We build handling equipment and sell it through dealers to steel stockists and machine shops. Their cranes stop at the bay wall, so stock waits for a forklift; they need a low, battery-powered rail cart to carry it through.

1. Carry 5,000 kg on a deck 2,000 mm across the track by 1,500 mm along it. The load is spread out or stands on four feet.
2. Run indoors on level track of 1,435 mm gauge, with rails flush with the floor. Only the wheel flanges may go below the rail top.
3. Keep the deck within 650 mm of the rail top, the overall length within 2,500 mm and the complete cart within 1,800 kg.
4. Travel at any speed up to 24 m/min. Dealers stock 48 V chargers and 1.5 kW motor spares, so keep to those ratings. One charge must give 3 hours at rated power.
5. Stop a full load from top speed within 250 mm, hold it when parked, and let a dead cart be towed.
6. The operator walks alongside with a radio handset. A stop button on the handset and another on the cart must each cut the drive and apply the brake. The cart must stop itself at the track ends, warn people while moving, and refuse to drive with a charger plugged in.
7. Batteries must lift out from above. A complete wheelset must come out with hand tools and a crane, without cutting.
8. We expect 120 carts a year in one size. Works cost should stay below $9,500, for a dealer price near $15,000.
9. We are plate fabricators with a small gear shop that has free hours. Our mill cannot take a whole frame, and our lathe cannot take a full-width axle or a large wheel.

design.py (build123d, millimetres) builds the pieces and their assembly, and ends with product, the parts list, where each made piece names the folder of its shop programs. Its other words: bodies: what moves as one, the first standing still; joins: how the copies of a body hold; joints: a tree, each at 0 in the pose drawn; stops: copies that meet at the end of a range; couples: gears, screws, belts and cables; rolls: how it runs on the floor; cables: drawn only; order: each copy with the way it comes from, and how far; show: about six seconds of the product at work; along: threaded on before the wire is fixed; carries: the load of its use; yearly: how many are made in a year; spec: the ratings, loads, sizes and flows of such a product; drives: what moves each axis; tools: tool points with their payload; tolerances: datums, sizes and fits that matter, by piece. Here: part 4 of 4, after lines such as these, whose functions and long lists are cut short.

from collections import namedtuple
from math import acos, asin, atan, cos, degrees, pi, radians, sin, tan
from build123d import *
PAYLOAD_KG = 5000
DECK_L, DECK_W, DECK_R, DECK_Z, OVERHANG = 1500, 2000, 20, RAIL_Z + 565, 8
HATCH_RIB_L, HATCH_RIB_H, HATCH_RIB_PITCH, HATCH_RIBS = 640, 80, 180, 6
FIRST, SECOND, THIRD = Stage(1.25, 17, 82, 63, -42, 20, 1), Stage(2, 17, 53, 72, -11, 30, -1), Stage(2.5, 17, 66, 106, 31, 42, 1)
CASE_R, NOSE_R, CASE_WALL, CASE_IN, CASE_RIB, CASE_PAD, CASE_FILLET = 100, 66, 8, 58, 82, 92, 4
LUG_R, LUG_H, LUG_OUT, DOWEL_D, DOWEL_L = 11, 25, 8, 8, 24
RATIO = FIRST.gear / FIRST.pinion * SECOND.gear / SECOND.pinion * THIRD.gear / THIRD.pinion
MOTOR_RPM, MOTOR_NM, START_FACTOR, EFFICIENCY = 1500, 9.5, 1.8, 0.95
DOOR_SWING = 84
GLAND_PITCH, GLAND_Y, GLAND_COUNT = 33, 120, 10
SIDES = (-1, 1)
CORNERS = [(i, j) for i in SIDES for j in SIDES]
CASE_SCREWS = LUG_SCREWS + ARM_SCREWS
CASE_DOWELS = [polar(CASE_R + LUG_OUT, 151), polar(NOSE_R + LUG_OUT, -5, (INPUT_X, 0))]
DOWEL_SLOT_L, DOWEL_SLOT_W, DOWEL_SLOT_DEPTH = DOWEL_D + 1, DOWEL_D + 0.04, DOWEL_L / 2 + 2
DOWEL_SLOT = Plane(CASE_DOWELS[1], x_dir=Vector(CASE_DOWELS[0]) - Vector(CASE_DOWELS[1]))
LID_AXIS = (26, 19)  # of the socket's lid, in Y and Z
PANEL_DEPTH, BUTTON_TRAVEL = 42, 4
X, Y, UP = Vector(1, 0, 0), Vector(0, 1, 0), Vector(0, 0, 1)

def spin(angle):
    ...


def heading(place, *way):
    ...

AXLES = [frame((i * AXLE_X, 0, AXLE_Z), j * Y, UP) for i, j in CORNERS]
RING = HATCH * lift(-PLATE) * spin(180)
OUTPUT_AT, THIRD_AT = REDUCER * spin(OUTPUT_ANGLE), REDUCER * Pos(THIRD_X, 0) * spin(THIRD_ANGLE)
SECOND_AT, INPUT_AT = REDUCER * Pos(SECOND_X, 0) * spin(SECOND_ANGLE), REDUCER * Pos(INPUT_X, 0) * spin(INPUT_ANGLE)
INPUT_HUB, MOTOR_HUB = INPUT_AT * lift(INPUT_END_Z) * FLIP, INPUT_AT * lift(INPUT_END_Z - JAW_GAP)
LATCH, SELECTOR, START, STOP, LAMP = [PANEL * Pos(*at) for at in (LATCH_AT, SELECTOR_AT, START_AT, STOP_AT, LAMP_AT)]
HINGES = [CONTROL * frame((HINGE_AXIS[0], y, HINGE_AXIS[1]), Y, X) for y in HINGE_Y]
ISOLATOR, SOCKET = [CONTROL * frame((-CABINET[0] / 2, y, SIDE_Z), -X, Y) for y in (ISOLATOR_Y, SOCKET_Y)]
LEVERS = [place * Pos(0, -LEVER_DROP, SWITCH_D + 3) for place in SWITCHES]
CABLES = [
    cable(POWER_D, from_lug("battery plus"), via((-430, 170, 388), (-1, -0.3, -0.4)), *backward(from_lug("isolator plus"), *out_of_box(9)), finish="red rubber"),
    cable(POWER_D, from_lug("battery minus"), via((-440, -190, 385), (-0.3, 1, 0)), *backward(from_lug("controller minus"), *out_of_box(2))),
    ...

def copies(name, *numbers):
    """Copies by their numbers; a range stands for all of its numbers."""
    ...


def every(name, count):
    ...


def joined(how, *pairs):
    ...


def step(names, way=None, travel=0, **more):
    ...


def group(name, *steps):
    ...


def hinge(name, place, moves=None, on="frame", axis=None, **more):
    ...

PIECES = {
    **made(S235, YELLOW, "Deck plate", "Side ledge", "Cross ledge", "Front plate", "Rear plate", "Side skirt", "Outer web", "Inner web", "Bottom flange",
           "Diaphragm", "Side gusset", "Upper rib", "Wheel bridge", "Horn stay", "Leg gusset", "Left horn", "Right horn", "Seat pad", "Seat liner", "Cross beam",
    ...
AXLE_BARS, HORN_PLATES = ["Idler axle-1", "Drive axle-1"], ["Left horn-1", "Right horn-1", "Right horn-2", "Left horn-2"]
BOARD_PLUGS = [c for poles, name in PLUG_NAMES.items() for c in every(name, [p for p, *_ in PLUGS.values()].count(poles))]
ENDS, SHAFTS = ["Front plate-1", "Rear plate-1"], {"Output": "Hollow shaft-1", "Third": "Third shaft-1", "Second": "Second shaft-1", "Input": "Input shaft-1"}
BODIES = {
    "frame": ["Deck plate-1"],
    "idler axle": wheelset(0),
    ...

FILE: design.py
# MAG fillet welds on the frame, hatch and buffers, and along both edges of each ledge's lap; the box's rim is TIG welded.
# Every screw in a tapped hole of the axles, axle boxes, horns, reducer, motor and brake goes in with thread-locker.
# Each M8 power terminal is tightened to 10 N m on a flat and a spring washer.
# Pressed seals, bushes, dowels, clinch nuts and standoffs are drawn at the size of their holes, without their oversize
# Of each board plug only the header is soldered, and the plug pulls off it
JOINS = joined(
    "weld",
    ("Deck plate-1", [*ENDS, *[c for name in ("Side ledge", "Cross ledge", "Side skirt", "Outer web", "Inner web", "Cross beam", "Front rib", "Box hanger") for c in every(name, 2)],
                      *every("Diaphragm", 6), *[c for name in ("Side gusset", "Upper rib", "Wheel bridge", "Deck rib") for c in every(name, 4)]]),
    *[(end, [*every("Outer web", 2), *every("Inner web", 2), *every("Side skirt", 2)]) for end in ENDS],
    ("Front plate-1", [*every("Box hanger", 2), *every("Front rib", 2), "Beacon shelf-1"]), ("Rear plate-1", every("Deck rib", 4)),
    ("Cross beam-1", [*every("Box hanger", 2), *every("Front rib", 2)]), ("Cross beam-2", [*every("Deck rib", 4), *every("Torque cheek", 2)]),
    *[(f"Inner web-{j}", [*every("Cross beam", 2), *every("Tray bearer", 2), *every("Cable duct", 2), f"Conduit-{j}"]) for j in (1, 2)],
    *[(f"{web} web-{j}", [f"Bottom flange-{j}", *copies("Diaphragm", range(3 * j - 2, 3 * j + 1))]) for web in ("Outer", "Inner") for j in (1, 2)],
    *[pair for k, horn in enumerate(HORN_PLATES) for j in [k % 2 + 1] for pair in (
        (horn, [ENDS[k // 2], f"Bottom flange-{j}", *copies("Seat pad", k + 1, k + 5), *copies("Seat liner", k + 1, k + 5),
                f"Upper rib-{k + 1}", f"Horn stay-{k + 1}", f"Leg gusset-{k + 1}"]),
        (f"Outer web-{j}", [horn, f"Side gusset-{k + 1}", f"Upper rib-{k + 1}", f"Horn stay-{k + 1}"]),
        (f"Bottom flange-{j}", [f"Side gusset-{k + 1}", f"Leg gusset-{k + 1}"]), (f"Side skirt-{j}", f"Side gusset-{k + 1}"),
        (f"Wheel bridge-{k + 1}", [horn, f"Outer web-{j}", f"Inner web-{j}"]))],
    ("Front plate-1", every("Weld nut", 8)), ("Rear plate-1", copies("Weld nut", range(9, 17))), ("Hatch plate-1", [*every("Hatch rib", HATCH_RIBS), "Ring pan-1"]),
    *[(f"Buffer post-{k}", [f"Buffer flange-{k}", f"Buffer disc-{k}", f"Post fillet-{k}"]) for k in range(1, 5)],
    *[(f"Outer web-{j}", f"Girder fillet-{j}") for j in (1, 2)], ("Control box-1", "Box rim-1"),
) + joined(
    "press",
    *[(AXLE_BARS[k // 2], [f"Wheel-{k + 1}", f"Axle bearing inner-{k + 1}"]) for k in range(4)],
    *[(f"Axle box-{k}", f"Axle seal-{k}") for k in range(1, 5)],
    *[(shaft, every(f"{name} bearing inner", 2)) for name, shaft in SHAFTS.items()],
    ("Gear case-1", [*every("Case dowel", 2), "Input seal-1", "Output seal-1", "Torque bush-1"]), ("Gear cover-1", "Output seal-2"),
    ("Hollow shaft-1", "Output gear-1"), ("Third shaft-1", "Second gear-1"), ("Second shaft-1", "First gear-1"),
    ("Conduit-1", copies("Conduit bush", 1, 3)), ("Conduit-2", copies("Conduit bush", 2, 4)), ("Beacon shelf-1", "Shelf bush-1"),
    ("Control box-1", [*copies("Clinch nut", range(1, 5), range(9, 13)), *every("Plate standoff", 4)]), ("Box door-1", copies("Clinch nut", range(5, 9))),
    ("Mounting plate-1", [*every("Board standoff", 6), *copies("Clinch nut", range(13, 23))]),
) + joined(
    "glue",
    ("Box rim-1", "Door gasket-1"), ("Battery tray-1", every("Battery packer", 2)), *[(f"Clamp bar-{k}", f"Clamp pad-{k}") for k in (1, 2)],
) + joined("solder", ("Relay board-1", BOARD_PLUGS))


def rings(name, k):
    return [f"{name} bearing inner-{k}", f"{name} bearing outer-{k}"]


def shaft_group(name, place, side, *parts):
    """A shaft with its key, then what slides on from one side, then its bearings."""
    keys, rest = [p for p in parts if "key" in p], [p for p in parts if "key" not in p]
    return group(name.lower() + " train", step(SHAFTS[name]), *[step(key, heading(place, 1, 0, 0), 20) for key in keys], *[step(p, side, 110) for p in rest],
                 step(rings(name, 1), -Y, 110), step(rings(name, 2), Y, 60))


def axle_end(k):
    out, n = CORNERS[k][1] * Y, k + 1
    inner, outer = [[step(f"Locating ring-{ring}", out, 70)] * (n % 2 == 0) for ring in (n - 1, n)]
    return [step(f"Axle key-{n}", UP, 30), step(f"Wheel-{n}", out, 190), step(f"Seal collar-{n}", out, 80), group(f"box {n}", step(f"Axle box-{n}"), step(f"Axle seal-{n}", out, 70)),
            step(f"@box {n}", out, 80), *inner, step(rings("Axle", n), out, 60), step(f"Axle cap-{n}", out, 30), step(copies("Cap bolt", range(3 * k + 1, 3 * k + 4)), out, 45), *outer,
            step(f"Box cover-{n}", out, 30), step(copies("Cover bolt", range(4 * k + 1, 4 * k + 5)), out, 35), step(f"Grease nipple-{n}", out, 15)]


def terminal_steps(way, travel, *numbers):
    return [step(copies(name, *numbers), way, travel) for name in ("Terminal washer", "Contact washer", "Terminal bolt")]


def girder(j):
    out, ks = SIDES[j - 1] * Y, (j, j + 2)
    return [step(f"Inner web-{j}", -UP, 500), step(copies("Diaphragm", range(3 * j - 2, 3 * j + 1)) + copies("Wheel bridge", *ks), -UP, 500), step(f"Outer web-{j}", -UP, 500),
            *[group(f"horn {k}", step(HORN_PLATES[k - 1]), step(copies("Seat liner", k, k + 4), out, 100)) for k in ks], step([f"@horn {k}" for k in ks], -UP, 300),
            step(f"Bottom flange-{j}", -UP, 80), step(copies("Seat pad", *ks, j + 4, j + 6), out, 100),
            step(copies("Leg gusset", *ks), out, 60), step(copies("Side gusset", *ks) + copies("Upper rib", *ks), out, 160), step(copies("Horn stay", *ks), out, 60),
            step(f"Girder fillet-{j}", in_place="poured")]


FRAME_STEPS = [
    step("Deck plate-1"), step(every("Side ledge", 2), -UP, 30), step(every("Cross ledge", 2), -UP, 30), step(every("Cross beam", 2), -UP, 180), *girder(1), *girder(2),
    step(every("Deck rib", 4), X, 100), step(every("Box hanger", 2) + every("Front rib", 2), -X, 100),
    group("front end", step("Front plate-1"), step(every("Weld nut", 8), X, 20)), step("@front end", -X, 40),
    group("rear end", step("Rear plate-1"), step(copies("Weld nut", range(9, 17)), -X, 20)), step("@rear end", X, 40),
    step("Side skirt-1", -Y, 40), step("Side skirt-2", Y, 40), step(every("Torque cheek", 2) + every("Cable duct", 2) + ["Beacon shelf-1"], -UP, 400),
    step("Conduit-1", Y, 60), step("Conduit-2", -Y, 60), step(every("Tray bearer", 2), UP, 60),
]
# The four trains are meshed in a nest, which holds them by their shafts while they are lowered into the case
REDUCER_STEPS = [
    shaft_group("Output", OUTPUT_AT * spin(180), Y, "Output gear key-1", "Output gear-1", "Output spacer-1"),
    shaft_group("Third", THIRD_AT, -Y, "Second gear key-1", "Second gear-1", "Third spacer-1"),
    shaft_group("Second", SECOND_AT, -Y, "First gear key-1", "First gear-1", "Second spacer-1"), shaft_group("Input", INPUT_AT, -Y, "Input spacer-1"),
    group("gears", step("@output train"), *[step(f"@{name} train", -X, 80) for name in ("third", "second", "input")]),
    step("Gear case-1"), step(every("Case dowel", 2), Y, 30), step("Torque bush-1", Y, 60), step("@gears", Y, 160), step("Gear cover-1", Y, 110), step(every("Case screw", len(CASE_SCREWS)), Y, 60),
    step(["Output seal-1", "Input seal-1"], -Y, 70), step(["Output seal-2", *every("Oil plug", 2), "Breather-1"], Y, 30),
    step("Input key-1", heading(INPUT_AT, 1, 0, 0), 20), step("Input hub-1", -Y, 50), step("Hub screw-1", heading(INPUT_HUB, -1, 0, 0), 30), step("Spider-1", -Y, 30),
    step("Motor bell-1", -Y, 90), step(every("Bell screw", 4), -Y, 130),
    group("motor", step(["Motor stator-1", "Motor rotor-1"]), step("Motor hub-1", Y, 60), step("Hub screw-2", heading(MOTOR_HUB, -1, 0, 0), 30),
          step(["Brake magnet-1", "Brake disc-1"], -Y, 50), step(every("Brake screw", 3), -Y, 80)),
    step("@motor", -Y, 90), step(every("Motor screw", 4), -Y, 380), step(copies("Cable lug", 5, 6), UP, 30), *terminal_steps(UP, 30, 5, 6),
]
DOOR_STEPS = [
    step("Box door-1"), step(copies("Clinch nut", range(5, 9)), Y, 15),
    *[step(unit, -X, 60) for unit in (["Stop switch-1", "Stop mushroom-1"], ["Start switch-1", "Start button-1"], ["Selector switch-1", "Selector knob-1"], ["Ready lamp-1"], ["Latch body-1", "Latch handle-1"])],
    step(every("Panel nut", 5), X, 60), step("Latch cam-1", X, 20), step("Latch washer-1", X, 20), step("Plate screw-5", X, 20),
]
BOX_STEPS = [
    step("Control box-1"), step("Box rim-1", -X, 20), step(copies("Clinch nut", range(1, 5)), Y, 40), step(copies("Clinch nut", range(9, 13)), -Y, 40), step(every("Plate standoff", 4), X, 20),
    step(every("Cable gland", GLAND_COUNT), X, 20), step(every("Gland nut", GLAND_COUNT), path=[[-20, 0, 0], [0, 0, -30], [-120, 0, 0]]),
    group("board", step("Relay board-1"), step(BOARD_PLUGS, -X, 20)),
    group("chassis", step("Mounting plate-1"), step(every("Board standoff", 6) + copies("Clinch nut", range(13, 23)), X, 20),
          step(["Motor controller-1", "Line contactor-1", "Converter-1", "Fuse block-1", "@board"], -X, 50), step(every("Unit screw", 10) + every("Board screw", 6), -X, 50)),
    step("@chassis", -X, 110), step(every("Plate screw", 4), -X, 110), step("Isolator-1", Y, 70), step(["Charge socket-1", "Socket lid-1"], Y, 70),
    step(copies("Wall screw", range(9, 13)), Y, 20),
    step(copies("Link bar", 1, 2) + every("Cable lug", 4), -X, 60), *terminal_steps(-X, 70, range(1, 5), range(9, 13)), step("Door gasket-1", -X, 20),
]
PAST_THE_NOSE = [[-240, 0, 0], [0, 0, -380]]  # from the torque eye, round the end of the reducer and down
ORDER = [
    group("frame", *FRAME_STEPS), step("@frame"), step(copies("Conduit bush", 1, 2), -X, 20), step(copies("Conduit bush", 3, 4), X, 20), step("Shelf bush-1", path=[[0, 0, 20], [95, 0, 0], [0, 0, -450]]),
    group("control box", *BOX_STEPS), step("@control box", -UP, 330),
    step(every("Hanger washer", 4), path=[[-85, 0, 0], [0, 0, -300]]),
    step(copies("Hanger bolt", 1, 2), path=[[0, 60, 0], [0, 0, -300]]), step(copies("Hanger bolt", 3, 4), path=[[0, -35, 0], [0, 0, -300]]),
    step(copies("Hanger nut", 1, 2), path=[[0, -30, 0], [-200, 0, 0]]), step(copies("Hanger nut", 3, 4), path=[[0, 30, 0], [-200, 0, 0]]),
    step("Charge gauge-1", -X, 50), step(every("Gauge screw", 2), -X, 25),
    step("Radio receiver-1", path=[[0, 45, 0], [0, 0, -300]]), step(copies("Unit screw", 11, 12), path=[[0, 60, 0], [0, 0, -300]]),
    group("reducer", *REDUCER_STEPS),
    group("front wheelset", step("Idler axle-1"), *axle_end(0), *axle_end(1)),
    group("rear wheelset", step("Drive axle-1"), step("Set ring-1", Y, 780), step("Reducer key-1", UP, 30), step("@reducer", Y, 760), step("Set ring-2", Y, 560),
          *axle_end(2), *axle_end(3)),
    step("@front wheelset", -UP, 360), step("@rear wheelset", -UP, 360), *[step(copies("Seat shim", j, j + 2, j + 4, j + 6), SIDES[j - 1] * Y, 100) for j in (1, 2)],
    *[s for k, (i, _) in enumerate(CORNERS) for upper in [(1, 3) if CORNERS[k][0] == CORNERS[k][1] else (2, 4)] for s in (
        step(copies("Axle box screw", *[4 * k + n for n in upper]), -UP, 90), step(copies("Axle box screw", *[4 * k + 5 - n for n in upper]), i * X, 90))],
    step(copies("Torque washer", 1, 2), path=PAST_THE_NOSE), step("Torque washer-4", path=[[0, 10, 0], *PAST_THE_NOSE]), step("Torque bolt-1", path=[[0, 120, 0], *PAST_THE_NOSE]),
    step("Torque washer-3", -Y, 40), step("Torque nut-1", -Y, 40), step(every("Ring screw", 2), -UP, 40),
    group("door", *DOOR_STEPS), step("@door", path=[[0, -16, 0], [-120, 0, 0]]),
    *[step([f"Hinge box leaf-{k}", f"Hinge door leaf-{k}"], -Y, 30) for k in (1, 2)], step(every("Wall screw", 8), -Y, 20),
    step([f"Beacon {part}-1" for part in ("base", "lamp", "dome", "cage")], -UP, 200), step(every("Beacon screw", 2), -UP, 40),
    step(every("Switch bar", 2), -Y, 30), step(every("Bar bolt", 4), -Y, 40), *[step([f"Limit switch-{k}", f"Switch lever-{k}"], -Y, 30) for k in (1, 2)], step(every("Switch screw", 8), -Y, 70),
    step("Switch bar-3", Y, 30), step(copies("Bar bolt", 5, 6), Y, 40), step(["Limit switch-3", "Switch lever-3"], Y, 30), step(copies("Switch screw", range(9, 13)), Y, 70),
    step("Battery tray-1", UP, 450), step(every("Tie rod", 4), UP, 480), step(copies("Rod nut", range(5, 9)), UP, 300), step(every("Rod nut", 4), -UP, 60),
    step(every("Battery packer", 2), UP, 450), step(every("Battery", 4), UP, 450),
    *[s for k in (1, 2) for s in (group(f"clamp {k}", step(f"Clamp bar-{k}"), step(f"Clamp pad-{k}", -UP, 20)), step(f"@clamp {k}", UP, 210))],
    step(every("Rod washer", 4), UP, 40), step(every("Clamp nut", 4), UP, 40),
    step([*copies("Link bar", 3, 4, 5), "Battery fuse-1", "Cable lug-7"], UP, 200), step("Cable lug-8", UP, 200), *terminal_steps(UP, 200, 7, 8, range(13, 20)),
    group("hatch", step("Hatch plate-1"), step(every("Hatch rib", HATCH_RIBS), -UP, 30), step(["Ring pan-1", "Lifting ring-1"], -UP, 30)), step("@hatch", UP, 100), step(every("Hatch screw", 4), UP, 40),
    *[s for n, (i, _) in enumerate(CORNERS, 1) for four in [range(4 * n - 3, 4 * n + 1)] for s in (
        group(f"buffer {n}", step(f"Buffer flange-{n}"), step(f"Buffer post-{n}", i * X, 30), step(f"Post fillet-{n}", in_place="poured"), step(f"Buffer disc-{n}", i * X, 30)),
        step(f"@buffer {n}", i * X, 30), step(copies("Buffer screw", four), i * X, 50), step(f"Buffer head-{n}", i * X, 50))],
]

# Each half of the gear case is measured from what locates it: its joint, the first dowel's hole, and the second's hole or slot
CASE_JOINT, SLOT_FLANK = [CASE_WALL / 2 - CASE_R, 0, 0], list(DOWEL_SLOT.from_local_coords((0, DOWEL_SLOT_W / 2, DOWEL_L / 4)))
TOLERANCES = {
    "Gear case": {"datums": [CASE_JOINT, *[[*at, -DOWEL_L / 4] for at in CASE_DOWELS]]},
    "Gear cover": {"datums": [CASE_JOINT, [*CASE_DOWELS[0], DOWEL_L / 4], SLOT_FLANK]},
}

AXLE_NM = MOTOR_NM * RATIO * EFFICIENCY
product = {
    "name": "Battery rail transfer cart, 5 t",
    "yearly": 120,
    "pieces": PIECES,
    "bodies": BODIES,
    "joins": JOINS,
    "joints": [
        hinge("drive axle", AXLES[3]), hinge("idler axle", AXLES[1]), hinge("third shaft", THIRD_AT), hinge("second shaft", SECOND_AT), hinge("motor shaft", INPUT_AT),
        hinge("door", HINGES[0], range=[0, DOOR_SWING], after={"latch": 90}, holds_by="hand"),
        hinge("latch", LATCH, on="door", range=[0, 90], holds_by=["Latch cam-1", "Box rim-1"]),
        hinge("socket lid", SOCKET * Pos(0, *LID_AXIS), axis=-UP, range=[0, 100], holds_by="hand"),
        hinge("lifting ring", RING, axis=Y, range=[0, 90], holds_by="hand"),
        hinge("selector", SELECTOR, on="door", range=[-60, 0], holds_by=["Selector knob-1", "Selector switch-1"]),
        *[{**hinge(name, place, on="door", range=[-BUTTON_TRAVEL, 0]), "type": "slide"} for name, place in (("stop button", STOP), ("start button", START))],
        # A ramp at the track's end turns a lever, and the switch's own spring centres it again
        *[hinge(name, place, range=[-45, 45], holds_by="load") for name, place in zip(("front lever", "rear lever", "overtravel lever"), LEVERS)],
    ],
    "stops": [{"joint": "door", "at": DOOR_SWING, "between": ["Box door-1", "Front plate-1"]}],
    "couples": [{"follows": follows, "drive": drive, "ratio": -stage.gear / stage.pinion, "between": between} for follows, drive, stage, between in (
        ("third shaft", "drive axle", THIRD, ["Third shaft-1", "Output gear-1"]),
        ("second shaft", "third shaft", SECOND, ["Second shaft-1", "Second gear-1"]),
        ("motor shaft", "second shaft", FIRST, ["Input shaft-1", "First gear-1"]))],
    "drives": [{"joint": "drive axle", "by": ["Motor stator-1", "Motor rotor-1"], "rated": int(AXLE_NM), "peak": int(START_FACTOR * AXLE_NM), "speed": int(6 * MOTOR_RPM / RATIO), "brake": True}],
    "rolls": {"along": [1, 0, 0], "wheels": [["idler axle", "Wheel-1"], ["drive axle", "Wheel-3"]], "driven_by": "drive axle"},
    "tools": [{"on": "Hatch plate-1", "at": [0, 0, DECK_Z], "payload_kg": PAYLOAD_KG}],
    # The rated load is spread over the deck, or stands on four feet
    "carries": [{"on": ["Deck plate-1", "Hatch plate-1"], "newtons": 9.81 * PAYLOAD_KG}],
    "tolerances": TOLERANCES,
    "cables": CABLES,
    "order": ORDER,
    "show": [{"light": True, "seconds": 0.5}, {"move": {"drive axle": -300}, "seconds": 2.5}, {"move": {"drive axle": 0}, "seconds": 2.5}, {"light": False, "seconds": 0.3},
             {"move": {"latch": 90}, "seconds": 0.5}, {"move": {"door": 80}, "seconds": 1}],
    "spec": {"size": [2190, DECK_W, None], "grams": 1600000, "volts": 48, "watts": 1800, "run_hours": 3},
}
